Our clinics treat stroke patients who can still tense their forearm muscles but can't open or close the hand.
We need a powered hand rehabilitation exoskeleton that reads this intention at the skin and moves the fingers and thumb to match.

1. Volume: about 100 sets a year. One set must serve a left or a right hand, and the clinic changes it over.
2. Motion: all five digits move independently, driven in opening as well as in closing. Fully open to fully closed takes about half a second.
3. Force: 5 N held at the tip of each digit, in both directions.
4. Fit: adjustable without tools to the length of each digit, over at least 35 mm in steps of 10 mm or less. Fingertips measure 45 to 55 mm round, thumbs 65 to 75 mm.
5. Limits: the therapist sets each digit's opening and closing limit with the power off. These limits must hold mechanically if the control fails.
6. Release: with the power off or a stop button pressed, the therapist can free the hand.
7. Mass: at most 500 g on the hand, and about 2.1 kg for the whole set.
8. Posture: the wrist is held straight, while the arm can move up to 0.8 m from anything that stands on the table.
9. Table space: 250 x 250 mm at most.
10. Electrodes: our disposable gel pads, with 3.9 mm snap studs 20 mm apart, at three muscle sites. The patient's electrodes are electrically isolated from the supply.
11. Power and data: a 24 V medical mains adapter, 45 W, and USB to the clinic's computer.
12. Hygiene: used indoors. The powered part comes off the hand support without tools, any cloth can be removed for washing, and the rest is wiped clean.

## Design

## What 500 g on the hand rules out

The first question is where the motors go. A 22 mm gearmotor strong enough for one digit weighs 116 g, so five weigh 580 g, which is over the hand's limit before any structure is added. The motors therefore stand in a box on the table, and ropes in coil sheaths carry their pull to the hand.

Each digit must be driven both ways. A return spring for opening would have to match the closing torque, and the motor would then fight it on every grasp. So each digit has one 0.8 mm rope with a ball swaged on its middle. The ball sits in a drum at the digit's pivot, and the two halves pull in opposite directions.

## Moving a finger without hinges beside it

Hinges beside every finger joint would need room between the fingers. At a 22 mm pitch and a finger width of about 17 mm, only 5 mm is left. The linkage therefore lies above the finger. A slotted rail swings from a pivot over the knuckle, a slider sits on the rail, and a bent link reaches down to a swivelling fingertip cradle. The patient's own joints close the chain, so one drive curls the whole finger.

The slider locks in notches 8 mm apart. A finger has seven positions over 48 mm, and the thumb has six over 40 mm. Rails and links are aluminium 6061-T6, cut from plate or sheet and milled. Two stainless posts guide each slider in the slot. Silicone bands with five holes hold fingertips of 41 to 59 mm and thumbs of 61 to 79 mm.

## Torque left after 625 degrees of bend

The motor gives 1.2 N·m at 24 rpm. On a 19 mm pulley that is 2 × 1.2 / 0.019 = 126 N. A spring keeps 4 N in the idle rope. With a friction of 0.08 and 625 degrees of bend, the sheath passes e^(-0.08 × 10.9) = 42%. The drum gets 130 × 0.42 - 4 / 0.42 = 45 N, which is 0.54 N·m on its 24 mm pitch diameter. The motor could peak at 1.8 N·m with 0.36 A. A current limit of 0.31 A holds it to 1.55 N·m, which gives 0.73 N·m at the drum. The rope then carries 168 N against its 400 N strength.

The cradle's swivel is 84 mm from the pivot at the 46 mm notch, so the tip force is 6.4 N. At the outermost notch it is 107 mm away and the force is 5.0 N. A 22 mm pulley would turn the full 56 degrees in 56 / 132 = 0.42 s, but it gives only 0.45 N·m, which is 4.2 N at that notch. With 19 mm they take 56 / 114 = 0.49 s before any time for starting, which is still about half a second. The price is that the gearheads turn back less easily.

M3 screws don't fit in so small a pulley, nor between its two adjusters, so M2 screws clamp the ropes and hold the adjuster block. How well they grip the rope is to be tested at the peak pull.

## Limits that don't trust the electronics

Two steel pins in each drum meet two M3 stop screws in the housing. A 1.5 mm key sets a finger's opening end between 14 and 42 degrees and its closing end between 48 and 70. The thumb's housing ends its closing at about 62.

The drum runs on two 694 bearings, and the stop screws lie outside them. At 0.73 N·m a screw takes 0.73 / 0.0087 = 84 N. The far bearing then sees 84 × 11 / 4 from the screw and 80 × 4.4 / 4 from the ropes, together 319 N. Its static rating is 345 N. If force control fails, the current limit may let 1.25 N·m through. That puts 144 N on the screw and over 500 N on the bearing. Whether the screw's insert holds that pull in the printed housing is to be tested, and the bearing may be dented and must be checked afterwards. The drum needs stronger or wider-spaced bearings, whose size has to be worked out within the present width, as the finger housings stand less than 1 mm apart.

A ring magnet on the drum and a Hall sensor in the housing measure the angle at the digit itself, so rope stretch doesn't falsify it.

## Holding the hand and wrist

A nylon plate lies on the back of the hand, over a foam pad and a fabric wrap. A 3 mm stiffener, 139 mm long, runs inside the wrap across the wrist. The powered unit hangs on three studs in keyholes. With two side latches pressed it slides 9 mm and lifts off. Four screws release the wrap for washing.

If a finger is stiff at its middle joint, it levers up against a bridge 21 mm ahead of the pivot. At peak that is 0.73 / 0.021 = 35 N a finger. Two 4 mm steel rods carry the bridge, and the side screws only clamp it. Slid back 12 mm, the bridge sees 81 N a finger, and that setting needs a load test.

## A thumb that points anywhere

The thumb's direction differs too much between patients for a fixed bracket. Its module stands on a 14 mm ball that tilts 20 degrees each way. At the shortest thumb setting, the peak tip force of 17 N acts at most 110 mm from the ball, so it asks for no more than 1.9 N·m. A screw drives a 15 degree ramp under a brass wedge to lock the ball. I estimate 2.9 N·m of hold for 0.35 N·m on the knob, still to be tested. Two mirrored aluminium brackets serve left and right hands.

## Pieces for 100 sets

At this volume moulds aren't justified. Housings, covers, base, plate and clamps are PA12, printed from powder. Only seats that need a close size are reamed or bored afterwards. Drums, pulleys, axles and ferrules are turned, and the table case is bent aluminium sheet. Bearings, gearmotors, standard screws, inserts, electrodes and connectors are bought.

## Sheaths, leads and signals

Eight finger sheaths run in a 12 mm sleeve and two thumb sheaths in a 10 mm one. A clamp joins them into one 13 mm sleeve, with the angle sensors' leads in its middle. About 1.2 m of sheath leads to the table.

Each muscle sensor snaps straight onto its electrode pad and amplifies there. A hub on the forearm digitises the three signals and sends them to an isolated port.

## Assembly and service

Each digit module is built aside and screwed to its base from below. At the box, the rope ends are wound on the bare pulley, drawn tight and clamped under two screws. The pulley housing then goes on over the taut ropes through slots that are open downward. A spare rope with its ball already swaged on can be fitted this way without further swaging. Screw adjusters take up slack.

## Check against the brief

- **Either hand:** to be tested. Base, plate and wrap are symmetric and both brackets are supplied, but every digit's link stays on the same side.
- **Motion:** separate drives both ways are met. Speed is 0.49 s at rated speed; starting and stopping are to be timed.
- **5 N:** met by calculation on the thumb, with 0.54 / 0.082 = 6.6 N at its outermost notch, and on the fingers up to the 54 mm notch, with 0.54 / 0.091 = 5.9 N; the sheaths' friction and the M2 screws' grip on the ropes are to be tested. It isn't shown at the fingers' two outermost notches: 5.4 N and 0.54 / 0.107 = 5.0 N leave little or nothing to spare, so the friction test decides there. If they fall short, the sheaths need a slicker liner or less bend.
- **Fit:** met on range and girth, with 48 and 40 mm of adjustment in 8 mm steps, and both girth ranges covered. Open on tools: the slider moves without any, but the stop screws must then be reset with their key. Either they get a grip for the fingers, or you tell us that the key is acceptable.
- **Mechanical limits:** settable without power. Holding at 1.25 N·m is to be tested once the weak spot, the bearing, is replaced.
- **Release:** there is no brake, and the stop button cuts the motors. The pull needed to turn the gearheads back is to be tested.
- **Mass:** missed. I estimate 640 g on the hand and 2.24 kg in all. All parts on the hand must become lighter, by over a fifth on average, to save 140 g and what the new bearings and hoses add, to be worked out against stiffness. The case is of 1.2 mm sheet, as 1.5 mm would add 1500 cm² × 0.03 cm × 2.7 g/cm³ = 120 g.
- **Wrist and reach:** the splinting is to be tested on patients. The 0.8 m is to be tested: 1.2 m of sheath allows it, but the hub cable, about 0.9 m long, is then nearly straight.
- **Table space:** met, 213 x 202 mm including gland and screw heads.
- **Electrodes:** the snap fit and three sites are met. The isolation is to be tested.
- **Supply and data:** 24 V and USB are met. So is the 45 W: five motors at their current limit and the electronics draw 5 × 0.31 × 24 + 2.5 = 40 W at the worst moment. With a limit of 0.36 A they would miss it by about 1 W.
- **Hygiene:** met for tool-free removal, and for washing the wrap and straps. Missed on the fabric sleeves round the sheaths, which can't come off without undoing the ropes. They must become smooth plastic hose that wipes clean, whose stiffness has to be tried. The digit housings are open where the arms come out, so the angle boards must be coated with acrylic lacquer, all but their plugs' contacts. The foam pads are glued on, and how well they wipe clean is to be tested.

The model that follows doesn't contain the new drum bearings, the lighter parts on the hand, the plastic hoses or the angle boards' lacquer yet. No patient may use it before the new drum bearings are in and the limits, release, bridge, thumb ball and isolation have passed their tests; the other three changes are needed to meet your brief.

design.py (build123d, millimetres) builds the pieces and their assembly, and ends with product, the parts list, where each made piece names the folder of its shop programs. Its other words: bodies: what moves as one, the first standing still; joins: how the copies of a body hold; joints: a tree, each at 0 in the pose drawn; after: joints that move first; holds_by: the pair that keeps a setting, or hand, or load; lifts_off: kept on by its weight, or free to be pulled out; stops: copies that meet at the end of a range; couples: gears, screws, belts and cables; followers: pushed along until they touch; springs: their two ends; cables: drawn only; order: each copy with the way it comes from, and how far; show: about six seconds of the product at work; stands: false if it is held, hung or bolted down; mounted: what a wall, door or bench holds; pushed: stays until it is moved on; in_place: wound, tied or threaded where it sits; yearly: how many are made in a year; spec: the ratings, loads, sizes and flows of such a product; turn: leaves its place by turning; drives: what moves each axis; tools: tool points with their payload; unit: two parts of one bought reducer or screw. Part 1 of 5:

FILE: design.py
"""Hand rehabilitation exoskeleton: wire-driven hand unit, EMG set and drive unit, as worn on a left hand."""

import math
from bisect import bisect
from functools import cache

from build123d import *


# ---------------------------------------------------------------- digit module
# One module serves all five digits. Its origin is the pivot; x points to the fingertip, z away from the hand.
HOUSING_HALF, CAVITY_HALF = 8, 5.6
HOUSING_REAR, HOUSING_FOOT, NOSE_R, LID_REAR = -40, -12.5, 15, -25
HOUSING_SIDE = [(HOUSING_REAR, HOUSING_FOOT), (-9, HOUSING_FOOT), (7.5, -13.6), (7.5, -18.4, 2), (NOSE_R, -18.4, 2.5), (NOSE_R, NOSE_R, 14.5),
                (-3.5, NOSE_R, 3), (-8, 21, 2), (-17, 21, 10), (HOUSING_REAR, 13.5, 2)]
HOUSING_CAVITY = [(-11, 25), (-11, 19), (-19, 14.5), (-22, 12), (-22, 7), (-17.7, 7), (-14.9, 1), (-14.9, -2.5), (-17.5, -5), (-17.5, -10.6), (-8.4, -10.6), (-8.4, -20)]
HOUSING_POCKET, HOUSING_POCKET_DEPTH = [(-38, -4.5, 2), (-27, -4.5, 2), (-27, 15, 2), (-38, 11.5, 2)], 6.8  # lightens it, beside the ferrules
FINGER_STOP, LEDGE_FOOT = 71.5, [(7, -20), (7.8, -12.8)]  # a finger's arm meets the closing ledge there, short of the knuckle bridge
# Two pins of the drum run in channels of a cheek on the housing's far side, and meet two stop screws: the lower ends the opening, the upper the closing.
STOP_R, STOP_PIN_D, STOP_PIN_L, STOP_PINS = 9, 3, 10, (-59, 145)  # ISO 2338 pins, and their angles on the arm
STOP_PIN_SEAT_D, CHANNEL_W, CHANNEL_Y = STOP_PIN_D - 0.02, STOP_PIN_D + 0.6, STOP_PIN_L + 0.4
ARM_OPEN, THUMB_STOP = 14, 60  # with a screw taken out, the channels end 2 degrees past these
CHEEK_R, CHEEK_Y, STOP_BOSS_D, STOP_BOSS_X = 12.4, 12.6, 7, 9
STOP_SCREW_L, STOP_SCREW_PITCH, STOP_SCREW_Y, STOP_SCREWS_Z = 8, 0.5, 9, (-8.7, 8.7)  # M3, with a polyamide locking patch; a turn is 3 degrees
STOP_SETTINGS = [(ARM_OPEN, 42), (48, 70)]  # the arm's angles between which each screw can be set
# A ring magnet on the drum, with its poles square to the ball's pocket, turns past a Hall sensor in the far wall.
MAGNET_D, MAGNET_BORE, MAGNET_T, MAGNET_GAP = 14, 10, 2, 0.4
ANGLE_BOARD, ANGLE_BOARD_X, ANGLE_SENSOR_X, ANGLE_PLUG_X, ANGLE_LEAD_D, ANGLE_LEAD_Y = (14.4, 7.6, 0.8), -14.8, 5, -3.6, 1.5, 7.1
THUMB_HOUSING_SIDE = [HOUSING_SIDE[0], (NOSE_R, HOUSING_FOOT, 12.5), *HOUSING_SIDE[5:]]
LID_SCREWS, THUMB_LID_SCREWS = [(-21, -9.2), (11.2, -15)], [(-21, -9.2), (-21.5, 16)]
LID_SINK, PIVOT_RING_D, TAPPING_L = 1.3, 9, 8
FOOT_SCREWS, FOOT_PEGS, FOOT_PEG_D = [(-31, -1), (-16.3, -2)], [(-37, -1), (-25.5, -1)], 3
FOOT_PEG_HOLE_D, FOOT_PEG_SLOT_L = FOOT_PEG_D + 0.2, FOOT_PEG_D + 0.8  # the rear peg locates the housing; the front one, in a slot, only aims it
M3_COARSE_D = 3.6  # ISO 273 coarse, where a row of screws joins two sintered pieces
FOOT_BOSS = (-18, -13), (-CAVITY_HALF, 1.2), (HOUSING_FOOT, -5.6)  # round the front screw's insert, beside the closing rope
ROPE_D, SHEATH_D, ROPE_Y, ROPE_FREE = 0.8, 2, 2.4, 32.5  # coated 7 x 19 rope of 400 N in a PTFE-lined coil sheath
ROPE_LEAVES = [95, 255]  # where the opening and the closing rope leave the drum
FERRULE_D, FERRULE_L, FERRULE_HOLE_D, SHEATH_SEAT = 4, 8, 1.2, 6
DRUM_PITCH_D, DRUM_W, DRUM_HUB_D, DRUM_SCREW_R, DRUM_SCREW_ANGLES, ANCHOR_ANGLE = 24, 4.8, 13, 9, (-2, 178), 43  # angles on the arm
MAGNET_ROOM = DRUM_W + MAGNET_T + MAGNET_GAP
GROOVE_W, FLANGE_H, STOP_BALL_D, POCKET_D, POCKET_DEPTH = 1.6, 1, 2.8, 3, 3.2
BEARING_BORE, BEARING_D, BEARING_W, BEARING_LIP_D, INNER_RING_D = 4, 11, 4, 7.8, 6  # deep-groove bearing 694
BEARING_SEAT_D = BEARING_D - 0.01  # N7
AXLE_HEAD_D, AXLE_HEAD_Y = 6.4, -7.2
AXLE_STEP_D, AXLE_END_Y, AXLE_HOLE, AXLE_THREAD = 5.4, 8.5, 6, 5
AXLE_SEAT_L, AXLE_PILOT_D, AXLE_PILOT_L = AXLE_END_Y - BEARING_W + 0.2, BEARING_BORE - 0.2, AXLE_END_Y - BEARING_W + 0.7  # the axle's end stands in the cheek, in a seat reamed H7
RAIL_Z, RAIL_H, RAIL_HALF, SLOT_W, SLOT_FROM = 20, 8, 5, 3.7, -1
RAIL_TOP, RAIL_BOTTOM = RAIL_Z + RAIL_H / 2, RAIL_Z - RAIL_H / 2
FINGER_RAIL, THUMB_RAIL, RAIL_END = 80, 72, 5
RIDGE_W, RIDGE_H, NOTCH_W, NOTCH_PITCH, FIRST_NOTCH, RIDGE_STOP_H = 2.4, 1.5, 3.6, 8, 2, 2.6
ARM_KNEE, ARM_TAIL, ARM_HEEL, ARM_THROAT = (-3.5, RAIL_TOP, 4), (-16.5, 13.3, 2), (-16.5, 7, 2), (9, RAIL_BOTTOM, 3)
ARM_HUB_R, ARM_EDGE, ARM_SEAT_D = DRUM_PITCH_D / 2 + FLANGE_H, 0.5, DRUM_HUB_D + 0.2
SLIDER_L, SLIDER_OUT, SLIDER_TOP, SLIDE_PLAY = 20, 7.8, 30, 0.25
POST_PITCH, POST_HEAD_D = 10, 4.8
POST_D, POST_HEAD_H, POST_THREAD = 3.4, 0.8, 6
POST_KEY, POST_KEY_DEPTH, POST_KEY_HOLE = 2, 2.5, (2.05, 3)  # socket for a 2 mm hexagon key, and the hole that it is broached in
LINK_IN, LINK_T, LINK_ROOT_R, LINK_EYE_R, LINK_EDGE = -5.3, 3, 4.9, 6.3, 0.4
LINK_OUT, LINK_HOLE_D, LINK_SINK_D, LINK_SINK, POST_SINK = LINK_IN - LINK_T, 2.2, 4.2, 1.2, 0.8
FINGER_EYE, THUMB_EYE = (33.7, -25.2), (17, -20)
FINGER_LINK = [(38, RAIL_Z + LINK_ROOT_R, 5), (44.6, -4, 40), (43, -18, 20), (38.6, -28.8), (28.8, -21.6), (34.5, -8, 20), (35.8, 6.5, 9), (25, 13, 20), (10, RAIL_Z - LINK_ROOT_R)]
THUMB_LINK = [(21, RAIL_Z + LINK_ROOT_R, 5), (24, 2, 25), (23, -20.5), (11, -19.5), (13.5, 0, 20), (12.5, 11, 6), (8, RAIL_Z - LINK_ROOT_R)]
TAB_T, TAB_SEAM_W, TAB_SEAM_DEPTH, CATCH_TRAVEL = 3.8, 0.6, 0.4, 3
TAB_IN = LINK_IN - CATCH_TRAVEL
CATCH_LOW, CATCH_HIGH, PRONG_W, CATCH_END, CATCH_PLAY, SPRING_Z = 25.9, 28.5, 3, 3.9, 0.2, 27.3
CATCH_HALF = (NOTCH_PITCH + PRONG_W) / 2
FINGER_TAB = [(-10, CATCH_LOW), (10, CATCH_LOW), (10.3, 36, 9), (1, 42.3, 9), (-10.3, 42.3, 6)]
FINGER_TAB_DISH = [(-7.5, 31), (7.5, 31), (7.7, 34.8, 6), (0.3, 39.8, 6), (-7.7, 39.8, 3.5)]
THUMB_TAB = [(-10, CATCH_LOW), (10, CATCH_LOW), (10, 35, 8), (-10, 35, 8)]
THUMB_TAB_DISH = [(-6, 30), (6, 30), (6, 33, 2.8), (-6, 33, 2.8)]
SPRING_D, SPRING_WIRE, SPRING_COILS, SPRING_FITTED, SPRING_FREE = 2.5, 0.3, 12, 9.2, 11.5
BUSH_D, BUSH_FLANGE_D, BUSH_FLANGE_H, BUSH_HOLE_D, BUSH_SINK_D, BUSH_SINK, CRADLE_Y = 7.5, 10, 0.8, 3.2, 6, 1.2, -5
EYE_D, EYE_SINK_D, EYE_SINK = BUSH_D + 0.15, BUSH_FLANGE_D + 0.4, BUSH_FLANGE_H + 0.1
SWIVEL, FINGER_SWIVEL, THUMB_SWIVEL, LUG_W, LUG_DEPTH = 60, 35, 0, 2, 0.9  # swing to each side, and its middle
# Each band has five holes: it takes fingertips of 41 to 59 round, and thumbs of 61 to 79, without stretching.
BAND_T, BAND_FROM, BAND_HOLE_PITCH, BAND_PEG_D, BAND_HEAD_D, BAND_HEAD_H = 1, 4.5, 4.5, 2.2, 4.2, 0.8
FINGER_BAND_R, FINGER_BAND_W, FINGER_TAIL, FINGER_TROUGH_R, FINGER_TROUGH_T = 8.5, 8, 14, 9.5, 2
FINGER_BAND_ENDS, FINGER_PEGS, TROUGH_RIM = (-103, -63), (-125, -55), -35  # degrees round the finger
THUMB_BAND_R, THUMB_BAND_W, THUMB_TAIL, THUMB_TROUGH_T, THUMB_BAND_START = 11.5, 10, 38, 1.2, 25
TROUGH_Z, TROUGH_FROM = 3.3, 4  # the skin above the swivel, and the trough's end beside it

FINGER_PITCH, KNUCKLE_LEAD, KNUCKLE_ARCH, FAN = 22, 3, 1.5, 4
DIGITS = ["index", "middle", "ring", "little", "thumb"]
ARM_ANGLES = [33, 36, 34, 38, 26]
# The stop screws are set on the patient, without power, whenever a slider has been moved: to the straight digit, and to its tip just short of the palm.
# With its slider at 22, 30, 38, 46 or 62, a finger is straight at 35, 29, 25, 22 or 18 degrees, and closed at 54, 60 or, from 38 on, 70.
ARM_LIMITS = [(22, 70), (23, 70), (23, 70), (35, 54), (15, 53)]  # as set for this hand
SLIDER_AT = [46, 46, 46, 22, 46]
CRADLE_ANGLES = [40, 37, 38, 35, -5]
TIP_TURNS = [(-55, 20)] * 3 + [(-25, 5), (-7, 12)]  # of the cradles, in the open and the closed hand

# ---------------------------------------------------------------- base, cover and what is worn
# The hand's origin lies between the index and the little finger's pivots.
HAND_HEIGHT = 200
BASE_BOTTOM, BASE_WALL, BASE_TOP, BASE_REAR, BASE_FRONT, WALL_FRONT = -15, 2, -1, -154, -12, -26
BASE_PLAN = [(BASE_REAR, 24), (-141, 25), (-109, 25), (-92, 29), (-40, 39.6), (WALL_FRONT, 41), (BASE_FRONT, 41)]
FLANK_AT, FLANK_ANGLE = (-42.5, -39.1), -11.5  # the slanting side of the base, at its latch window
WINDOW_L, WINDOW_LOW, WINDOW_HIGH = 14.6, -10, -4.6  # the sill lies 1 under the hook, so that a base that lifts in a grasp can't turn the latch
WINDOW_DEPTH = BASE_WALL + 0.8  # right through the wall, which turns inward at the window's front end
PEEP_X, PEEP_Z, PEEP_W = 9.8, -6, 2  # small square window before the latch
STUDS, STUD_D, STUD_HEAD_D, RELEASE = [(-134, 0), (-49, 28.5), (-49, -28.5)], 5, 8.5, 9
# The fingers' reaction goes through a rib in each gap between the housings, and a cross beam behind them, into the two front studs.
RIB_T, RIB_SIDE = 2.6, [(-100, HOUSING_FOOT), (-13, HOUSING_FOOT), (-13, -8), (-25, 6, 3), (-45, 6, 3), (-58, -4.5, 6), (-100, -4.5)]
BEAM_X, BEAM_TOP, STUD_SEAT, STUD_SEAT_W = (-44.5, -41), -5, -11, 12
GUIDE_X, GUIDE_HALF, GUIDE_H = (-98, -72), 2, 1.2  # rib of the hand plate that guides the base
COVER_POSTS = [(-145, 15), (-145, -15), (-84, 23), (-84, -23)]
COMB_X, COMB_T, COMB_HALF, COMB_TOP, COMB_PITCH, COMB_ROWS = -104, 3, 17, 9, 7, [4, -2]
COMB_LEAD_PITCH, COMB_NOTCH = 1.7, 2  # the angle sensors' leads lie in a notch of its top
GREY_SLEEVE_D, BLACK_SLEEVE_D, MAIN_SLEEVE_D = 12, 10, 13
SQUEEZE = 0.6  # by which a grip is narrower than the rubber-bound end of its sleeve
MOUNT_X, MOUNT_Z, MOUNT_FACE, MOUNT_TOP, TOWER_T = -124.5, -1, 25, 6, 8
KEY_X, KEY_Z, KEY_DEPTH = (MOUNT_X - 4, MOUNT_X + 8), (-10.5, -6.5), 4  # off the screw's line, so that the other hand's bracket won't seat
MOUNT_WEB, MOUNT_WEB_T = [(-18, HOUSING_FOOT), (18, HOUSING_FOOT), (18, 4), (11, -6.5, 3), (-11, -6.5, 3), (-18, 4)], 5  # between the two seats, under the sheaths
COVER_WALL, COVER_LOW, COVER_SHOULDER, COVER_REAR = 1.6, -16, -1, -156
# x, half width, height of the crown, fullness, depth of the flutes
COVER_ROWS = [(COVER_REAR, 26.6, 15.8, 3, 0), (-140, 27.2, 15, 3, 0), (-124, 27.4, 14.8, 3, 0), (-108, 28, 15, 3, 0), (-92, 31.4, 16.2, 3.1, 0), (-76, 34.7, 18.4, 3.4, 0),
              (-60, 38, 21, 4, 0.3), (-44, 41.2, 23.3, 5.2, 0.8), (-28, 43.8, 25.2, 7.4, 1.4), (-10, 45.4, 26.4, 10, 1.9)]
COVER_SIDE = [(COVER_REAR - 3, 32), (COVER_REAR - 3, 4), (-152, -7, 8), (-141.5, -7), (-131, 7.5, 9), (-118.5, 7.5, 9), (-109, -12, 2), (-92.5, -12, 3), (-90, -2.3, 4),
              (-22.5, -3.4, 13), (-17.5, 16, 20), (-8, 32)]
SCALLOP_X, SCALLOP_DEPTH, ARROW = -14.5, 3, [(-113.5, 0), (-91, -12), (-91, 12)]
PLATE_BOTTOM = -17.5
PLATE_PLAN = [(-152, 20, 6), (-100, 21, 8), (-92, 29), (-70, 33.4), (-59, 38.5), (-32, 45.3), (2, 45.3)]
PLATE_RIB, PLATE_RIB_H = [(-58, 28), (-58, 33), (-32, 41), (-14, 41), (-14, 45.3), (2, 45.3), (2, 0), (-17, 0), (-17, 26), (-50, 28)], 4.5  # in front of the pad, under the plate
PLATE_SPINES = [((-115, -17), (-16, -8)), ((-53, -45), (-31, 0))]  # from the front studs to the wrap's screws, as x and y
LATCH_PIVOT, LATCH_L, LATCH_LUG_X, LATCH_SWING, LATCH_SPRING_Y = (-4.6, -12), 27, 9, 25, -3.8
LATCH_TAB = [(-1, -1.5), (-7.2, -1.5, 1), (-7.2, 3.4, 2.5), (-1, 3.4)]
LATCH_HOOK = [(-1, 0), (1.4, -3), (3.4, -3), (3.4, 1.4), (4, 2), (4, 3), (6.2, 3), (6.2, 4.4), (4.6, 5.8), (2, 5.8), (-1, 3.4)]  # its heel stands on the plate
LATCH_PLAN = [(7.5, 0), (7.5, -3.4), (LATCH_L / 2, -3.4), (LATCH_L / 2, -6.2, 2.4)]  # half of it; the outer edge is bowed
LATCH_SKIRT, SKIRT_SIDE = -11.5, [(-17, BASE_BOTTOM), (-17, -22.5, 3), (11, -22.5, 1), (11, BASE_BOTTOM)]
UPRIGHT_X, UPRIGHT_Y, UPRIGHT_TOP = (-12.8, -7.8), (-2.3, -0.3), -4  # guides the base's flank, behind the latch
LATCH_SPRING_D, LATCH_SPRING_WIRE, LATCH_SPRING_COILS, LATCH_SPRING_FITTED, LATCH_SPRING_FREE = 3.5, 0.5, 10, 9.2, 12.2  # 6 N, which is 4 N at the tab
BUMPER_X, BUMPER_L, BUMPER_H, BUMPER_T, GRIP_X, GRIP_T, GRIP_TOP = -44.5, 11, 8.5, 2, (-38, -27), 2.6, -4
GRIP_PAD_X, GRIP_PAD_Z, GRIP_PAD_H = (-35, -27.6), (-12.4, -5), 0.6
EAR_OUT, BRIDGE_T, BRIDGE_PIN, BRIDGE_TRAVEL, BRIDGE_SLOT = 48.3, 3, (-1.4, -22), 12, 4.2
BRIDGE_SIDE = [(-6.5, -15.8, 4), (17.5, -15.8, 1), (17.5, -31.5), (8, -31), (-6.5, -28, 5)]
BRIDGE_REAR, BRIDGE_END, BRIDGE_NOSE, BRIDGE_LOW, BRIDGE_SHELF, BRIDGE_PAD_T = 15, 21, 27, -31.5, 2.5, 3
# Four stiff fingers press on the bridge with 35 N each at the drives' peak. Its rib rises to just under the housings' noses, and bows forward with the shelf.
BRIDGE_RIB_TOP, BRIDGE_RIB_FRONT, BRIDGE_RIB_FOOT, BRIDGE_BOW_R, BRIDGE_BLEND, BRIDGE_RIM, BRIDGE_RIM_W = -18.9, 20.5, 22.5, 400, 4, 0.4, 2.4
# The rib slides on two steel rods in the plate's side ribs, which take that load; the side arms only clamp it.
ROD_D, ROD_L, ROD_AT, ROD_BOSS_D, ROD_PLAY = 4, 35, (-14.5, 38.5, -22.3), 8, 0.3  # ISO 2338 pins
PLATE_FRONT = PLATE_PLAN[-1][0]
THUMB_NUT_D, THUMB_NUT_H, BRIDGE_SCREW_L = 7, 3, 7.5
PAD_T, PAD_PLAN = 6, [(-162, 22, 5), (-100, 22, 30), (-54, 27, 2), (-54, 16.3, 2), (-115.3, 16.3)]
WRAP_TOP, WRAP_R, WRAP_T, STRAP_T = PLATE_BOTTOM - PAD_T, 18, 2, 1.5
# Four screws clamp the wrap between the plate's posts and a padded stiffener inside it; undone, it comes off for washing.
WRAP_SCREWS, WRAP_POST_D, WRAP_BOSS_D, WRAP_SQUEEZE, WRAP_SCREW_SINK = [(-146, 7), (-146, -7), (-21, 12), (-21, -12)], 10, 7, 0.3, 1
WRAP_SINK_D = 7.4  # leaves the heads as much room as the shanks
STIFFENER_PLAN, STIFFENER_T, LINER_T = [(-153, 13, 5), (-14, 22, 5)], 3, 2
WRAP_ROWS = [(-170, 31.5, -84), (20, 44, -64)]  # x, half width, underside
WRAP_SIDE = [(-162, -20), (-159, -55), (-148, -95), (4, -95), (4, -52), (-9, -20)]
THUMB_HOLE = [(-76, -54, 14), (-62, -32, 16), (-30, -32, 18), (-14, -58, 8), (-30, -90), (-66, -90)]
THUMB_HOLE_FROM, SEAM_GAP, BINDING_W, BINDING_T, BINDING_LOW = 14, 1, 6, 0.5, -53
STRAP_SIDE = [(-27, -20), (-17, -52), (-17, -95), (1.5, -95), (1.5, -52), (-11, -20)]
STRAP_W, STRAP_TAB_L, STRAP_TAB_AT, STRAP_TAB_ANGLE, BUCKLE_BAR, BUCKLE_PITCH = 20, 19, (-8.5, -44.4), 22, 2.5, 7  # a welded wire loop for 20 webbing
LOOP_RISE, LOOP_LANDS, LOOP_END = 13.6, 16, 25.5  # the buckle's loop rises, and lands on top of the wrap
WRIST_TAB_X, WRIST_TAB_W, WRIST_TAB_L, WRIST_TAB_ANGLE, WRIST_TAB_SLANT, HEM_W = -132, 25, 17, 32, 20, 3

# ---------------------------------------------------------------- thumb unit and its ball mount
THUMB_AT, THUMB_TURN = (-69, -94, -70.5), (-29, 20, 103)
THUMB_REAR, THUMB_HALF, THUMB_SLEEVE_Z, THUMB_SLOT_HALF, THUMB_SLOT_REAR = -56, 15.5, 3.5, 9, -24
THUMB_ROWS = [(THUMB_REAR, 1, 13.6), (-40, 5, 19.2), (-24, 10, 23.4), (-4, 13, 23.6), (17, 13, 22)]  # x, crease, crown
THUMB_COVER_SIDE = [(THUMB_REAR - 1, 30), (THUMB_REAR - 1, -14), (-54, -19, 3), (10, -19, 4), (16, 2, 8), (9, 13, 12), (-14, 30)]
THUMB_POSTS, THUMB_POST_HALF, THUMB_POST_Z = [(-43.5, 11), (-43.5, -11)], 2.8, (-2, 5.5)  # the cover stands on the cheeks
THUMB_SPINE_TOP, THUMB_CHEEK = -4, [(-46.5, HOUSING_FOOT), (-9, HOUSING_FOOT), (-24, THUMB_POST_Z[0]), (-46.5, THUMB_POST_Z[0])]  # carry the housing's reaction back to the ball stud
SADDLE_Z, SADDLE_R, SADDLE_T, SADDLE_RIBS = -39, 21, 2, [-27, -16, 0]
SADDLE_SIDE = [(-39, -14), (-39, -21, 2), (-29, -25, 6), (-26, -40, 5), (8, -28, 5), (7, -14)]
STUD_AT, BALL_REACH, BALL_D, BALL_NECK_D, BALL_TILT, BALL_TURN = (-60.5, 5, -13), 15, 14, 8, 20, 30
STUD_PITCH, STUD_INSERT_L, STUD_BOSS_D, STUD_BOSS_L = 1.25, 12, 16, 14.5  # M8: the thumb's drive bends its root by 65 MPa at the peak
WHEEL_D, WHEEL_H, WHEEL_RIBS, KNOB_D, KNOB_H, KNOB_HUB_D, KNOB_HUB_H = 19, 6, 20, 20, 9.5, 14, 2.6
KNOB_GROUPS, KNOB_RIBS, KNOB_RIB_PITCH, KNOB_FIRST_RIB = 3, 5, 17, 4  # groups of flutes with smooth bands between; degrees
SOCKET_D, SOCKET_REAR, CLAMP_Z, KNOB_FROM, KNOB_ROLL = 18, -24, -12, 13, -45
SOCKET_THREAD, SOCKET_PITCH, WEDGE_D, CLAMP_THREAD, CLAMP_PITCH, RAMP_ANGLE, SEAT_ANGLE = 15, 0.5, 10, 5, 0.5, 15, 15
BRACKET_T, BRACKET_FRONT, BRACKET_POCKET = 4, 37, 1.5
BRACKET_PLATE = [(-145, -15, 1), (-134, -15, 1), (-130, -11, 5), (-111, -11, 0.8), (-116.6, 2.4, 2), (-119.5, 2.4, 1.5), (-119.5, 5.8, 1.5), (-129.5, 5.8, 1.5), (-129.5, 2.4, 1.5), (-132.8, 2.4, 2)]
BRACKET_SIDE = [(-140.5, -7.5, 1), (-109.5, -7.5, 1.5), (-110, -19, 1.5), (-113, -19, 1), (-118.5, -11.6, 12), (-131.5, -7.6, 7), (-137.5, -19, 20), (-144.5, -36.5, 3), (-148.5, -39, 2), (-156.5, -33.5, 2)]
BRACKET_POCKETS = [[(-139.3, -9.3, 0.8), (-133.6, -9.3, 0.8), (-141.6, -18.4, 0.8), (-144, -17, 0.8)], [(-120.5, -9.1, 0.8), (-111.2, -9.1, 0.8), (-112.2, -16, 0.8)]]
FOOT_T, FOOT_FRONT, FOOT_STEP, FOOT_BACK, FOOT_BACK_Z = 4, 46, [(-157, -17.5), (-129, -26)], 33.5, -25.5  # the foot stands out to seat the socket, and is set back from the wrap
FOOT_SEAT_D, FOOT_HOLE_D, FOOT_SINK_D = SOCKET_D + 2, 4.4, 8
SPARE_BRACKET_AT = (0, -20)  # the other hand's bracket lies on top of the drive unit
HAND_SCREW_D, HAND_SCREW_H = 11, 4
CLAMP_AT, CLAMP_TURN, CLAMP_HALF_L = (-253.5, 30, -30), (-4, -29, 73), 16
CLAMP_ROWS = [(-CLAMP_HALF_L, -8.6, 10.5, 8.4), (-8, -9, 11, 8.4), (0, -11.5, 9.6, 8.4), (8, -13.6, 11.7, 8.4), (CLAMP_HALF_L, -13.5, 13, 9.6)]  # x, from y, to y, half height
CLAMP_SLITS, CLAMP_SLIT_W = [(7.8, 0.4, 6), (-13, 0.4, 2.6)], 1  # x, y, length
CLAMP_LIP_L, CLAMP_LIP_H = 2.2, 0.5  # the bead round its front mouth
CLAMP_PORTS, CLAMP_SCREWS, CLAMP_SEAT = [(6.2, BLACK_SLEEVE_D), (-5.2, GREY_SLEEVE_D)], [(-9, 8.4), (6, -10.8)], 2.5  # the front screw stands further out, clear of the sheaths

# ---------------------------------------------------------------- EMG set
SENSOR_L, SENSOR_W, SENSOR_H, SENSOR_R, SENSOR_WALL, SENSOR_LOW = 34, 17, 8, 6, 1.2, 0.2
SENSOR_SEAM_Z, SENSOR_SEAM_W, SENSOR_SEAM_DEPTH = 3.6, 0.6, 0.3
SENSOR_RIB_L, SENSOR_RIB_Y = 6, 4.6  # ribs that back the board beside each snap socket
SNAP_PITCH, SNAP_D, SNAP_SOCKET_D, SNAP_SOCKET_Z = 20, 3.9, 8, (0.4, 3.2)  # the 3.9 mm stud of ECG and EMG electrodes
SENSOR_BOARD, LEAD_Z, REFERENCE_LEAD_Z, LEAD_D, HUB_CABLE_D = (30, 13, 0.8, 4.2), 5, 4, 2.2, 4
LEAD_NECK_D, CABLE_NECK_D, BOOT_SNAP = 3.2, 5, 0.6  # a boot snaps into a notch from below, with its plug already on the lead
ELECTRODE, REFERENCE_D = (47, 27, 1), 24
SENSORS = [((-213, 24, -44), (-20, -25, -44)), ((-227.5, -25, -103.5), (9, -16, 128)), ((-193, -37, -60), (3, -2, 77))]
REFERENCES = [((-243, 8, -113), (0, -8, -165)), ((-270, 14, -116), (0, -6, -163))]  # behind the forearm
ARM_STRAP_AT, ARM_STRAP_TURN, ARM_STRAP_R, ARM_STRAP_W = (-361, -22, -68.5), (25, 23, 77), 45, 25
ARM_STRAP_GAP, ARM_TAB_FROM, ARM_TAB_SPAN = 1, 160, 110  # degrees; 70 of hook and loop let the strap out by 40
HUB_TURN, HUB_LIFT, HUB_H, HUB_WALL, HUB_FLOOR = -17, 4, 12, 1.6, 2
HUB_PLAN = [(-19, 9, 3), (-4, 18.5, 5), (16, 17.5, 2)]
HUB_REAR, HUB_FRONT = HUB_PLAN[0][0], HUB_PLAN[-1][0]
HUB_SCREWS, HUB_BOARD_Z, HUB_PORT_Z, HUB_PORT_PITCH = [(-2, 13), (-2, -13)], 3.5, 6.5, 6
CLIP_X, CLIP_Y, CLIP_T, CLIP_ROOT, CLIP_Z, BARB_X, BARB = (-2, 12), 18.6, 1.6, -3, 7.8, (3, 8), 1.05
BARB_SIDE = [(0, CLIP_Z + 2.6), (-BARB, CLIP_Z + 1.2), (-BARB, CLIP_Z + 0.9), (0, CLIP_Z - 0.6)]  # sloped both ways: a pull of some 15 N frees the hub
HUB_LUG_L, HUB_LUG_DEPTH = 4, 0.5  # a lug on each slanting wall of the cradle lies in a groove of the hub
HUB_BOARD_PLAN, HUB_BOARD_T = [(-16.5, 7.5), (-3.5, 16.2), (13, 15.4)], 1

# ---------------------------------------------------------------- drive unit, all of it
DRIVE_AT, DRIVE_TURN = (-555, 310, 4), 180
CASE_X, CASE_Y, CASE_H, CASE_T, CASE_R, LIP_H, LIP_HALF = 95, 98, 97, 1.2, 12, 18, 78
CASE_SCREWS_X, CASE_SCREW_Z = [-60, 60], 11
DECK_X, DECK_Y, DECK_TOP, DECK_T, DECK_FOOT, DECK_NOTCH = (-90, -32), 92, 71, 2, 20, (-77, -48, 10)
DECK_WINDOW, DECK_WINDOW_R = (36, 43), 6  # in each leg; the air from the vents leaves past the motors by them
DECK_SCREWS = [(x, y) for x in (-83.5, -40) for y in (-81, 81)]
MOTOR_X, MOTOR_PITCH, MOTOR_D, MOTOR_L, MOTOR_PILOT_D, MOTOR_PCD, SHAFT_D, SHAFT_L, SHAFT_FLAT = -64, 34, 22, 64, 12, 18, 6, 16, 2.5
MOTOR_SLOTS = [-2, -1, 1, 2, 0]  # the thumb's sheaths bend most, so its motor stands before the outlet
MOTOR_NM, MOTOR_PEAK_NM, MOTOR_RPM = 1.2, 1.555, 24  # the peak is what the drivers' current limit of 0.31 A lets through
SHEATH_FRICTION, SHEATH_BEND, RETURN_TENSION = 0.08, 625, 4  # rope on its liner; degrees along the most bent sheath; N that its spring keeps in the idle rope
SHEATH_EFFICIENCY = math.exp(-SHEATH_FRICTION * math.radians(SHEATH_BEND))
# Pulley and pulley housing count their heights from the gearhead's face.
PULLEY_PITCH_D, PULLEY_RIM_D, PULLEY_HUB_D, PULLEY_GROOVE_W, PULLEY_FLANGE_T = 19, 22, 18, 2, 1.2
PULLEY_FROM, ROPE_H, PULLEY_TOP, PULLEY_BORE_L, SET_SCREW_D, SET_SCREW_Z = 5, 14, 25.5, 12, 4, 8.5
PULLEY_FACE = ROPE_H + PULLEY_GROOVE_W / 2 + PULLEY_FLANGE_T
ROPE_HOLE_R, ROPE_HOLE_D, ROPE_SCREW_R, ROPE_SCREW_ANGLE, ROPE_SQUEEZED = 9.2, 2, 6.8, 135, 0.6  # both bare ends come up through the flange, each to its screw
STUB_D, STUB_SHOULDER_D, OUTBOARD_D, OUTBOARD_W, OUTBOARD_RING_D = 8, 9.6, 16, 5, 10.6  # deep-groove bearing 688; it takes two thirds of the ropes' pull off the gearhead
OUTBOARD_SEAT_D = OUTBOARD_D + 0.03  # bored, with room for the glue
GUARD_GAP, GUARD_HALF, GUARD_ROOF, GUARD_SCREW_X, GUARD_LUG_R, GUARD_LUG_T = 0.35, 15.5, 19.3, 20, 4, 3  # no rope passes the gap over the flanges
# The adjusters stand in a block of their own, so that the ropes are clamped on their final way, with the pulley housing still off.
BLOCK_REAR, BLOCK_FRONT, BLOCK_FOOT, BLOCK_FOOT_HALF, BLOCK_SCREWS = GUARD_HALF + 0.2, 24, 31, 7.5, [(27.2, 3.5), (27.2, -3.5)]  # M2, tapped into the deck between the adjusters
ADJUSTER_THREAD, ADJUSTER_HEAD_D, ADJUSTER_HEAD_L, ADJUSTER_HOLE_D, ADJUSTER_OUT = 10, 7, 31.5, 1.6, 4
# Pulled on, a sheath's cap sinks 1 onto its stop; on the idle side the spring lifts it by what the working rope stretches, 7 at the most.
SHEATH_CAP_D, CAP_STOP, CAP_LIFT, TENSION_FLOOR = 5, 14, 1, 2
SHEATH_GUIDE_IN, SHEATH_GUIDE_OUT, SHEATH_GUIDE_HOLE_D = 1.5, 1, 2.4  # the bush in the adjuster's mouth, which keeps cap and spring in
TENSION_D, TENSION_WIRE, TENSION_COILS, TENSION_FITTED, TENSION_FREE = 3.5, 0.4, 22, CAP_STOP + CAP_LIFT - TENSION_FLOOR, 25
BOARD_AT, BOARD_SIZE, BOARD_HOLES = (56, 0, 8), (72, 150, 1.6), [(x, y) for x in (-31, 31) for y in (-70, 70)]
JACK_AT, ROCKER_AT, USB_AT, STOP_AT, HUB_SOCKET_AT = (78, 40), (50, 40), (20, 15.5), (66, 66), (70, -70)
HUB_SOCKET_D, HUB_SOCKET_H, HUB_SOCKET_DEPTH, HUB_PLUG_L = 14, 4, 16, 30
LOOP_X, LOOP_Z, LOOP_R = -10, 46, 12  # the cover's leads lie in a loop under the sheaths, so that they are plugged with the cover lifted clear
VENTS = [(y, 40) for y in range(-70, 71, 10)]
FEET = [(x, y) for x in (-62, 78) for y in (-80, 80)]

# ---------------------------------------------------------------- places
NEAR, FAR, FORWARD, BACK, DOWN = Rot(90, 0, 0), Rot(-90, 0, 0), Rot(0, 90, 0), Rot(0, -90, 0), Rot(180, 0, 0)  # turn +z that way


def placed(at, turn):
    """A place from a point and its yaw, pitch and roll."""
    return Pos(*at) * Rot(0, 0, turn[0]) * Rot(0, turn[1], 0) * Rot(turn[2], 0, 0)


def polar(r, degrees):
    return r * math.cos(math.radians(degrees)), r * math.sin(math.radians(degrees))


def tangent(point, r, hand):
    """Where a line from a point touches a circle about the origin; hand 1 is anticlockwise from it."""
    return polar(r, math.degrees(math.atan2(point[1], point[0]) + hand * math.acos(r / math.hypot(*point[:2]))))


def rope_line(leaves):
    """In a module: the point where a rope leaves the drum, with +z along the rope to its ferrule."""
    x, z = polar(DRUM_PITCH_D / 2, leaves)
    return Pos(x, ROPE_Y, z) * Rot(0, -leaves if z > 0 else 180 - leaves, 0)


def stop_tip(pin, angle):
    """In a module: the x of a stop screw's tip, if its pin is to meet it at this angle of the arm."""
    return polar(STOP_R, pin - angle)[0] + STOP_PIN_D / 2


def wrap_at(x):
    """Half width and underside of the wrist support."""
    (x0, w0, z0), (x1, w1, z1) = WRAP_ROWS
    return w0 + (w1 - w0) * (x - x0) / (x1 - x0), z0 + (z1 - z0) * (x - x0) / (x1 - x0)


HAND = Pos(0, 0, HAND_HEIGHT)
KNUCKLES = [Pos(KNUCKLE_LEAD * (abs(k) < 1), FINGER_PITCH * k, KNUCKLE_ARCH * (abs(k) < 1)) * Rot(0, 0, FAN * k) for k in (-1.5, -0.5, 0.5, 1.5)]
THUMB_ON_HAND = placed(THUMB_AT, THUMB_TURN)
BALL_ON_HAND = THUMB_ON_HAND * Pos(*STUD_AT) * Pos(-BALL_REACH, 0, 0) * Rot(KNOB_ROLL - 90, 0, 0) * Rot(0, 90, 0) * Rot(0, 0, 180)  # +z to the thumb, +x to the knob
FLANKS = [Pos(*FLANK_AT, 0) * Rot(0, 0, FLANK_ANGLE), Pos(FLANK_AT[0], -FLANK_AT[1], 0) * Rot(0, 0, 180 - FLANK_ANGLE)]  # -y points outward
THUMB, BALL = HAND * THUMB_ON_HAND, HAND * BALL_ON_HAND
MODULES = [HAND * k for k in KNUCKLES] + [THUMB]
ARMS = [m * Rot(0, a, 0) for m, a in zip(MODULES, ARM_ANGLES)]
DRUMS = [a * Rot(0, -ANCHOR_ANGLE, 0) * FAR for a in ARMS]
SLIDERS = [a * Pos(u, 0, 0) for a, u in zip(ARMS, SLIDER_AT)]
EYES = [s * Pos(e[0], 0, e[1]) for s, e in zip(SLIDERS, [FINGER_EYE] * 4 + [THUMB_EYE])]
CRADLES = [e * Rot(0, a, 0) for e, a in zip(EYES, CRADLE_ANGLES)]
LATCHES = [HAND * f * Pos(0, *LATCH_PIVOT) for f in FLANKS]
WRAP_FLARE = math.degrees(math.atan2(wrap_at(1)[0] - wrap_at(0)[0], 1))
WRAP_RISE = math.degrees(math.atan2(wrap_at(1)[1] - wrap_at(0)[1], 1))
STRAP_TAB_ON_HAND = Pos(STRAP_TAB_AT[0], -wrap_at(STRAP_TAB_AT[0])[0], STRAP_TAB_AT[1]) * Rot(0, 0, -WRAP_FLARE) * Pos(0, -STRAP_T, 0) * Rot(0, -STRAP_TAB_ANGLE, 0)
STRAP_TAB = HAND * STRAP_TAB_ON_HAND
WRIST_TAB = HAND * Pos(WRIST_TAB_X, 0, wrap_at(WRIST_TAB_X)[1]) * Rot(0, -WRAP_RISE, 0)
CLAMP = HAND * placed(CLAMP_AT, CLAMP_TURN)
SENSOR_PLACES = [HAND * placed(*s) for s in SENSORS]
REFERENCE_PLACES = [HAND * placed(*r) for r in REFERENCES]
ARM_STRAP = HAND * placed(ARM_STRAP_AT, ARM_STRAP_TURN)
HUB = ARM_STRAP * Pos(0, 0, ARM_STRAP_R + HUB_LIFT) * Rot(0, 0, HUB_TURN)
HUB_PORTS = [HUB * Pos(HUB_FRONT, HUB_PORT_PITCH * k, HUB_PORT_Z) * FORWARD for k in (2, 1, 0, -1, -2)]
HUB_INLET = HUB * Pos(HUB_REAR, 0, HUB_PORT_Z) * BACK
DRIVE = Pos(*DRIVE_AT) * Rot(0, 0, DRIVE_TURN)
MOTORS_Y = [MOTOR_PITCH * k for k in MOTOR_SLOTS]
MOTORS = [DRIVE * Pos(MOTOR_X, y, DECK_TOP - DECK_T) for y in MOTORS_Y]
PULLEYS = [m * Rot(0, 0, 180) for m in MOTORS]
ROPE_Z = DECK_TOP - DECK_T + ROPE_H
ROPE_PORTS = [m * Pos(BLOCK_FRONT, s * PULLEY_PITCH_D / 2, ROPE_H) * FORWARD for m in MOTORS for s in (1, -1)]
ADJUSTERS = [p * Pos(0, 0, ADJUSTER_OUT) for p in ROPE_PORTS]
SHEATH_CAPS = [a * Pos(0, 0, CAP_STOP + CAP_LIFT) for a in ADJUSTERS]
ROPE_SCREWS = [polar(ROPE_SCREW_R, s * ROPE_SCREW_ANGLE) for s in (1, -1)]
OUTLET = DRIVE * Pos(CASE_X, 0, ROPE_Z - 4) * FORWARD
MOTOR_SCREWS = [polar(MOTOR_PCD / 2, a) for a in (0, 120, 240)]
GUARD_SEATS = [(-GUARD_SCREW_X, 0, DECK_T), (GUARD_SCREW_X, 0, GUARD_ROOF)]  # on the deck, and on the adjuster block
DRIVE_NUTS = [GUARD_SEATS[0][:2]]


# ---------------------------------------------------------------- sketching aids
def side(y):
    """Sketches in x and z; extrudes toward -y."""
    return Plane.XZ.offset(-y)


def level(z):
    return Plane.XY.offset(z)


def across(x):
    """Sketches in y and z; extrudes toward +x."""
    return Plane.YZ.offset(x)


def outline(plane, corners, grow=0):
    """A closed sketch through corners (a, b) or (a, b, radius)."""
    with BuildSketch(plane) as sketch:
        Polygon(*[c[:2] for c in corners], align=None)
        for a, b, *radius in corners:
            if radius:
                fillet(vertices().sort_by_distance((a, b, 0))[0], radius[0])
        if grow:
            offset(amount=grow, kind=Kind.INTERSECTION)
    return sketch.sketch


def symmetric(half):
    """Corners on the +y side, and their mirror images."""
    return half + [(x, -y, *r) for x, y, *r in reversed(half)]


def block(x, y, z, mode=Mode.ADD):
    """A box between (from, to) on each axis."""
    with Locations((min(x), min(y), min(z))):
        Box(abs(x[1] - x[0]), abs(y[1] - y[0]), abs(z[1] - z[0]), align=Align.MIN, mode=mode)


def boss(at, way, d, length, mode=Mode.ADD):
    with Locations(Plane(at, z_dir=way)):
        Cylinder(d / 2, length, align=(Align.CENTER, Align.CENTER, Align.MIN), mode=mode)


def bore(at, way, d, depth):
    boss(at, way, d, depth, Mode.SUBTRACT)


def lead_in(at, way, d, size=0.4):
    """A 45 degree chamfer at the mouth of a bore."""
    with Locations(Plane(at, z_dir=way)):
        Cone(d / 2 + size, d / 2, size, align=(Align.CENTER, Align.CENTER, Align.MIN), mode=Mode.SUBTRACT)


def countersunk(at, way, screw, depth, d=None):
    """A clearance hole for an ISO 10642 screw."""
    d = d or screw + 0.3
    bore(at, way, d, depth)
    lead_in(at, way, d, (2.24 * screw - d) / 2)


def insert_seat(at, way, screw, length):
    """The hole for a heat-set insert, with room for the screw's tip under it."""
    bore(at, way, screw + 1, length)
    bore(at, way, screw + 0.3, length + 2.2)


def drilled(at, way, d, depth, thread=0, thread_depth=0):
    """A blind hole that ends in the drill's point, tapped if it has a thread."""
    with Locations(Plane(at, z_dir=way) * Pos(0, 0, depth)):
        Cone(d / 2, 0, 0.3 * d, align=(Align.CENTER, Align.CENTER, Align.MIN), mode=Mode.SUBTRACT)
    bore(at, way, d, depth)
    if thread:
        bore(at, way, thread, thread_depth)


def folded(plane, start, heading, course, thickness):
    """The section of a strap along its middle line: a length runs straight, (degrees, inside radius) turns."""
    with BuildSketch(plane) as sketch:
        with BuildLine():
            ends = []
            for hand in (1, -1):
                at, angle = Vector(start) + Vector(polar(hand * thickness / 2, heading + 90)), heading
                first = at
                for step in course:
                    if isinstance(step, tuple):
                        at = JernArc(at, polar(1, angle), step[1] + thickness * (hand * step[0] < 0), step[0]) @ 1
                        angle += step[0]
                    else:
                        at = PolarLine(at, step, angle) @ 1
                ends.append((first, at))
            for a, b in zip(*ends):
                Line(a, b)
        make_face()
    return sketch.sketch


def section(profile):
    """The half section of a round piece from (radius, z), closed along its axis."""
    return outline(Plane.XZ, [(0, profile[0][1]), *profile, (0, profile[-1][1])])


def strip(plane, middle, thickness):
    """The section of a bent sheet: its middle line through (a, b) or (a, b, inside radius)."""
    points = [Vector(c[0], c[1]) for c in middle]
    ways = [(b - a).normalized() for a, b in zip(points, points[1:])]
    flanks = []
    for hand in (1, -1):
        flank = []
        for point, corner, before, after in zip(points, middle, ways[:1] + ways, ways + ways[-1:]):
            mitre = Vector(-before.Y - after.Y, before.X + after.X) / (1 + before.dot(after))
            at = point + mitre * (hand * thickness / 2)
            outside = hand * before.cross(after).Z < 0
            flank.append((at.X, at.Y, *[r + thickness * outside for r in corner[2:]]))
        flanks.append(flank)
    return outline(plane, flanks[0] + flanks[1][::-1])


X, Y, Z = Vector(1, 0, 0), Vector(0, 1, 0), Vector(0, 0, 1)


# ---------------------------------------------------------------- digit module
def housing_blank(corners):
    """Housing and lid as one body."""
    with BuildPart() as blank:
        extrude(outline(side(0), corners), HOUSING_HALF, both=True)
        fillet([e for f in faces().filter_by(Plane.XZ) for e in f.edges() if e.center().Z > 0], 0.9)
    return blank.part


def closing_ledge():
    """The front of a finger's housing, which the arm's throat meets when fully closed."""
    root, throat = Vector(tangent(ARM_THROAT, ARM_HUB_R, -1)), Vector(ARM_THROAT[:2])
    return [*LEDGE_FOOT, *[tuple(p.rotate(Axis.Z, -FINGER_STOP))[:2] for p in (root + (throat - root) / 4, throat)]]


def stop_channel(pin, closed):
    """The way of a stop pin about the pivot."""
    with BuildSketch(side(CHANNEL_Y)) as sketch:
        with BuildLine():
            arc = CenterArc((0, 0), STOP_R, pin - closed, closed - ARM_OPEN)
        SlotArc(arc, CHANNEL_W)
    return sketch.sketch

def housing_body(corners, screws, front, closed):
    cavity = [*HOUSING_CAVITY, *front, (front[-1][0], HOUSING_CAVITY[0][1])]
    length, width, _ = ANGLE_BOARD
    with BuildPart() as housing:
        add(housing_blank(corners))
        boss((0, CHEEK_Y, 0), -Y, 2 * CHEEK_R, CHEEK_Y - CAVITY_HALF)
        for z in STOP_SCREWS_Z:
            boss((0, STOP_SCREW_Y, z), X, STOP_BOSS_D, STOP_BOSS_X)
        block((LID_REAR - 0.2, 20), (-10, -CAVITY_HALF), (-25, 25), Mode.SUBTRACT)
        extrude(outline(side(CAVITY_HALF), cavity), 2 * HOUSING_HALF, mode=Mode.SUBTRACT)
        block(*FOOT_BOSS)
        extrude(outline(side(-HOUSING_HALF), HOUSING_POCKET), HOUSING_POCKET_DEPTH, dir=Y, mode=Mode.SUBTRACT)
        # Room for the magnet, channels of the stop pins, and seats of the stop screws
        bore((0, CAVITY_HALF, 0), Y, MAGNET_D + 2 * MAGNET_GAP, MAGNET_ROOM - CAVITY_HALF)
        for pin, z in zip(STOP_PINS, STOP_SCREWS_Z):
            extrude(stop_channel(pin, closed), CHANNEL_Y - CAVITY_HALF, mode=Mode.SUBTRACT)
            bore((STOP_BOSS_X, STOP_SCREW_Y, z), X, 4.4, NOSE_R - STOP_BOSS_X)
            insert_seat((STOP_BOSS_X, STOP_SCREW_Y, z), -X, 3, 4)
            bore((STOP_BOSS_X, STOP_SCREW_Y, z), -X, 3.3, STOP_BOSS_X + 1)
        # Pocket of the angle board, and the groove of its lead
        block((ANGLE_BOARD_X - length / 2 - 0.2, 0.4 - MAGNET_D / 2), (CAVITY_HALF, CHEEK_Y), (-width / 2 - 0.2, width / 2 + 0.2), Mode.SUBTRACT)
        block((HOUSING_REAR, ANGLE_BOARD_X), (ANGLE_LEAD_Y - ANGLE_LEAD_D / 2 - 0.1, HOUSING_HALF), (-ANGLE_LEAD_D / 2 - 0.1, ANGLE_LEAD_D / 2 + 0.1), Mode.SUBTRACT)
        # Seat of the axle; its nose bears on the inner ring only
        boss((0, MAGNET_ROOM, 0), -Y, BEARING_LIP_D - 0.6, MAGNET_ROOM - BEARING_W - 0.4)
        boss((0, CAVITY_HALF, 0), -Y, INNER_RING_D, CAVITY_HALF - BEARING_W)
        drilled((0, BEARING_W, 0), Y, AXLE_PILOT_D, AXLE_PILOT_L)
        bore((0, BEARING_W, 0), Y, BEARING_BORE, AXLE_SEAT_L)
        lead_in((0, BEARING_W, 0), Y, BEARING_BORE, 0.3)
        countersunk((0, CHEEK_Y, 0), -Y, 2, CHEEK_Y - AXLE_END_Y)
        for x, z in screws:
            bore((x, -CAVITY_HALF, z), Y, 1.7, TAPPING_L - 0.5)
        for leaves in ROPE_LEAVES:
            line = Plane(rope_line(leaves))
            bore(line.origin, line.z_dir, 1.6, ROPE_FREE)
            bore(line.origin + line.z_dir * ROPE_FREE, line.z_dir, FERRULE_D + 0.1, FERRULE_L + 2)
        for x, y in FOOT_SCREWS:
            insert_seat((x, y, HOUSING_FOOT), Z, 3, 4)
        with BuildSketch(level(HOUSING_FOOT)):
            with Locations(FOOT_PEGS[0]):
                Circle(FOOT_PEG_HOLE_D / 2)
            with Locations(FOOT_PEGS[1]):
                SlotOverall(FOOT_PEG_SLOT_L, FOOT_PEG_HOLE_D)
        extrude(amount=2, mode=Mode.SUBTRACT)
    return housing.part


def housing_lid(corners, screws):
    with BuildPart() as lid:
        add(housing_blank(corners))
        block((LID_REAR, 20), (-10, -CAVITY_HALF), (-25, 25), Mode.INTERSECT)
        boss((0, -HOUSING_HALF, 0), -Y, PIVOT_RING_D, 0.5)
        bore((0, -CAVITY_HALF, 0), -Y, AXLE_HEAD_D + 0.1, 4)
        lead_in((0, -CAVITY_HALF, 0), -Y, AXLE_HEAD_D + 0.1, 0.3)
        for x, z in screws:
            bore((x, -HOUSING_HALF, z), Y, 2.4, 3)
            bore((x, -HOUSING_HALF, z), Y, 4.6, LID_SINK)
    return lid.part


def make_finger_housing():
    return housing_body(HOUSING_SIDE, LID_SCREWS, closing_ledge(), FINGER_STOP)


def make_thumb_housing():
    return housing_body(THUMB_HOUSING_SIDE, THUMB_LID_SCREWS, [(NOSE_R + 1, HOUSING_CAVITY[-1][1])], THUMB_STOP)


def make_finger_lid():
    return housing_lid(HOUSING_SIDE, LID_SCREWS)


def make_thumb_lid():
    return housing_lid(THUMB_HOUSING_SIDE, THUMB_LID_SCREWS)


def make_angle_board():
    length, width, thickness = ANGLE_BOARD
    with BuildPart() as board:
        with BuildSketch():
            RectangleRounded(length, width, 1)
        extrude(amount=thickness)
    return board.part


DRUM_RIM, DRUM_ROOT, DRUM_LAND, DRUM_SPIGOT = DRUM_PITCH_D / 2 + FLANGE_H, (DRUM_PITCH_D - ROPE_D) / 2, (DRUM_W - GROOVE_W) / 2, MAGNET_BORE / 2 - 0.05
DRUM_PROFILE = [(DRUM_HUB_D / 2 - 0.4, -BEARING_W), (DRUM_HUB_D / 2, 0.4 - BEARING_W), (DRUM_HUB_D / 2, 0), (DRUM_RIM - 0.3, 0), (DRUM_RIM, 0.3), (DRUM_RIM, DRUM_LAND), (DRUM_ROOT, DRUM_LAND),
                (DRUM_ROOT, DRUM_W - DRUM_LAND), (DRUM_RIM, DRUM_W - DRUM_LAND), (DRUM_RIM, DRUM_W - 0.3), (DRUM_RIM - 0.3, DRUM_W),
                (DRUM_SPIGOT, DRUM_W), (DRUM_SPIGOT, DRUM_W + MAGNET_T - 0.3), (DRUM_SPIGOT - 0.3, DRUM_W + MAGNET_T)]
DRUM_TAPPED, DRUM_PINS = [[polar(r, ANCHOR_ANGLE - a) for a in angles] for r, angles in ((DRUM_SCREW_R, DRUM_SCREW_ANGLES), (STOP_R, STOP_PINS))]


def make_drum():
    with BuildPart() as drum:
        revolve(section(DRUM_PROFILE), Axis.Z)
        bore((0, 0, -BEARING_W), Z, BEARING_SEAT_D, 2 * BEARING_W)
        lead_in((0, 0, -BEARING_W), Z, BEARING_SEAT_D, 0.3)
        bore((0, 0, 0), Z, BEARING_LIP_D, DRUM_W + MAGNET_T)
        for x, y in DRUM_TAPPED:
            bore((x, y, 0), Z, 2, DRUM_W)
        for x, y in DRUM_PINS:
            bore((x, y, 0), Z, STOP_PIN_SEAT_D, DRUM_W)
        # Pocket for the ball that is swaged on the middle of the rope
        drilled((DRUM_RIM, 0, DRUM_W / 2), -X, POCKET_D, POCKET_DEPTH)
    return drum.part


AXLE_PROFILE = [(AXLE_HEAD_D / 2 - 0.3, AXLE_HEAD_Y), (AXLE_HEAD_D / 2, AXLE_HEAD_Y + 0.3), (AXLE_HEAD_D / 2, -5.3), (AXLE_STEP_D / 2, -5.3), (AXLE_STEP_D / 2, -BEARING_W),
                (BEARING_BORE / 2, -BEARING_W), (BEARING_BORE / 2, AXLE_END_Y - 0.3), (BEARING_BORE / 2 - 0.3, AXLE_END_Y)]


def make_axle():
    with BuildPart() as axle:
        revolve(section(AXLE_PROFILE), Axis.Z)
        drilled((0, 0, AXLE_END_Y), -Z, 1.6, AXLE_HOLE, 2, AXLE_THREAD)
    return axle.part


def sheath_end_profile(d):
    return [(d / 2 - 0.3, 0), (d / 2, 0.3), (d / 2, FERRULE_L - 0.3), (d / 2 - 0.3, FERRULE_L)]


def sheath_end(d):
    """A cup that a sheath bears in, with a way for its rope."""
    with BuildPart() as end:
        revolve(section(sheath_end_profile(d)), Axis.Z)
        drilled((0, 0, FERRULE_L), -Z, SHEATH_D + 0.1, SHEATH_SEAT)
        bore((0, 0, 0), Z, FERRULE_HOLE_D, FERRULE_L)
    return end.part


def make_ferrule():
    return sheath_end(FERRULE_D)


def arm_side(y, length):
    with BuildSketch(side(y)) as sketch:
        add(outline(Plane.XY, [ARM_KNEE, ARM_TAIL, ARM_HEEL, tangent(ARM_HEEL, ARM_HUB_R, 1), tangent(ARM_THROAT, ARM_HUB_R, -1), ARM_THROAT, (length, RAIL_BOTTOM, 2), (length, RAIL_TOP, 2)]))
        Circle(ARM_HUB_R)
    return sketch.sketch


def arm_slot(y, length):
    with BuildSketch(side(y)) as sketch:
        SlotCenterPoint(((SLOT_FROM + length - RAIL_END) / 2, RAIL_Z), (SLOT_FROM, RAIL_Z), SLOT_W)
    return sketch.sketch


def teeth(length):
    """From and to of the ridge's teeth; the first is higher, and is the slider's rear stop."""
    return [(notch + NOTCH_W / 2, notch + NOTCH_PITCH - NOTCH_W / 2) for notch in range(FIRST_NOTCH, length - NOTCH_PITCH, NOTCH_PITCH)]


DRUM_SCREWS = [polar(DRUM_SCREW_R, a) for a in DRUM_SCREW_ANGLES]


def arm(length):
    """The hub on the drum, and the slotted rail with its notched ridge."""
    with BuildPart() as part:
        extrude(arm_side(0, length), RAIL_HALF, both=True)
        block((-30, 30), (0, RAIL_HALF), (-30, RAIL_BOTTOM), Mode.SUBTRACT)
        chamfer([e for f in faces().filter_by(Plane.XZ) if abs(f.center().Y) > 1 for e in f.edges()], ARM_EDGE)
        extrude(arm_slot(0, length), RAIL_HALF, both=True, mode=Mode.SUBTRACT)
        for k, tooth in enumerate(teeth(length)):
            block(tooth, (-RIDGE_W / 2, RIDGE_W / 2), (RAIL_TOP, RAIL_TOP + (RIDGE_H if k else RIDGE_STOP_H)))
        bore((0, 0, 0), -Y, ARM_SEAT_D, BEARING_W)
        lead_in((0, 0, 0), -Y, ARM_SEAT_D)
        bore((0, 0, 0), -Y, BEARING_LIP_D, RAIL_HALF)
        for x, z in DRUM_SCREWS:
            countersunk((x, -RAIL_HALF, z), Y, 2, RAIL_HALF)
    return part.part


def make_finger_arm():
    return arm(FINGER_RAIL)


def make_thumb_arm():
    return arm(THUMB_RAIL)


def make_slider():
    wall, roof, window = RAIL_HALF + SLIDE_PLAY, RAIL_TOP + SLIDE_PLAY, (NOTCH_PITCH - PRONG_W) / 2
    with BuildPart() as slider:
        extrude(outline(side(SLIDER_OUT), [(-SLIDER_L / 2, 15.5, 3), (SLIDER_L / 2, 15.5, 3), (SLIDER_L / 2, SLIDER_TOP, 2), (-SLIDER_L / 2, SLIDER_TOP, 2)]), SLIDER_OUT - LINK_IN)
        fillet(faces().sort_by(Axis.Y)[-1].edges(), 1)
        block((-SLIDER_L, SLIDER_L), (-10, wall), (10, roof), Mode.SUBTRACT)
        block((-SLIDER_L, SLIDER_L), (-RIDGE_W / 2 - 0.3, RIDGE_W / 2 + 0.3), (10, RAIL_TOP + RIDGE_H + 0.3), Mode.SUBTRACT)
        # Way of the catch, the tongue that makes its guide 12 long, and the abutment of its spring
        block((-CATCH_HALF - 0.3, CATCH_HALF + 0.3), (-10, CATCH_END + CATCH_TRAVEL), (RAIL_TOP, CATCH_HIGH + CATCH_PLAY), Mode.SUBTRACT)
        block((-CATCH_HALF, CATCH_HALF), (TAB_IN + CATCH_PLAY, LINK_IN), (CATCH_HIGH + CATCH_PLAY, SLIDER_TOP))
        block((0.3 - window, window - 0.3), (0, RIDGE_W / 2), (CATCH_LOW, CATCH_HIGH + CATCH_PLAY))
        for x in (-POST_PITCH / 2, POST_PITCH / 2):
            bore((x, SLIDER_OUT, RAIL_Z), -Y, POST_D + 0.1, 3)
            bore((x, SLIDER_OUT, RAIL_Z), -Y, POST_HEAD_D + 0.2, POST_HEAD_H)
    return slider.part
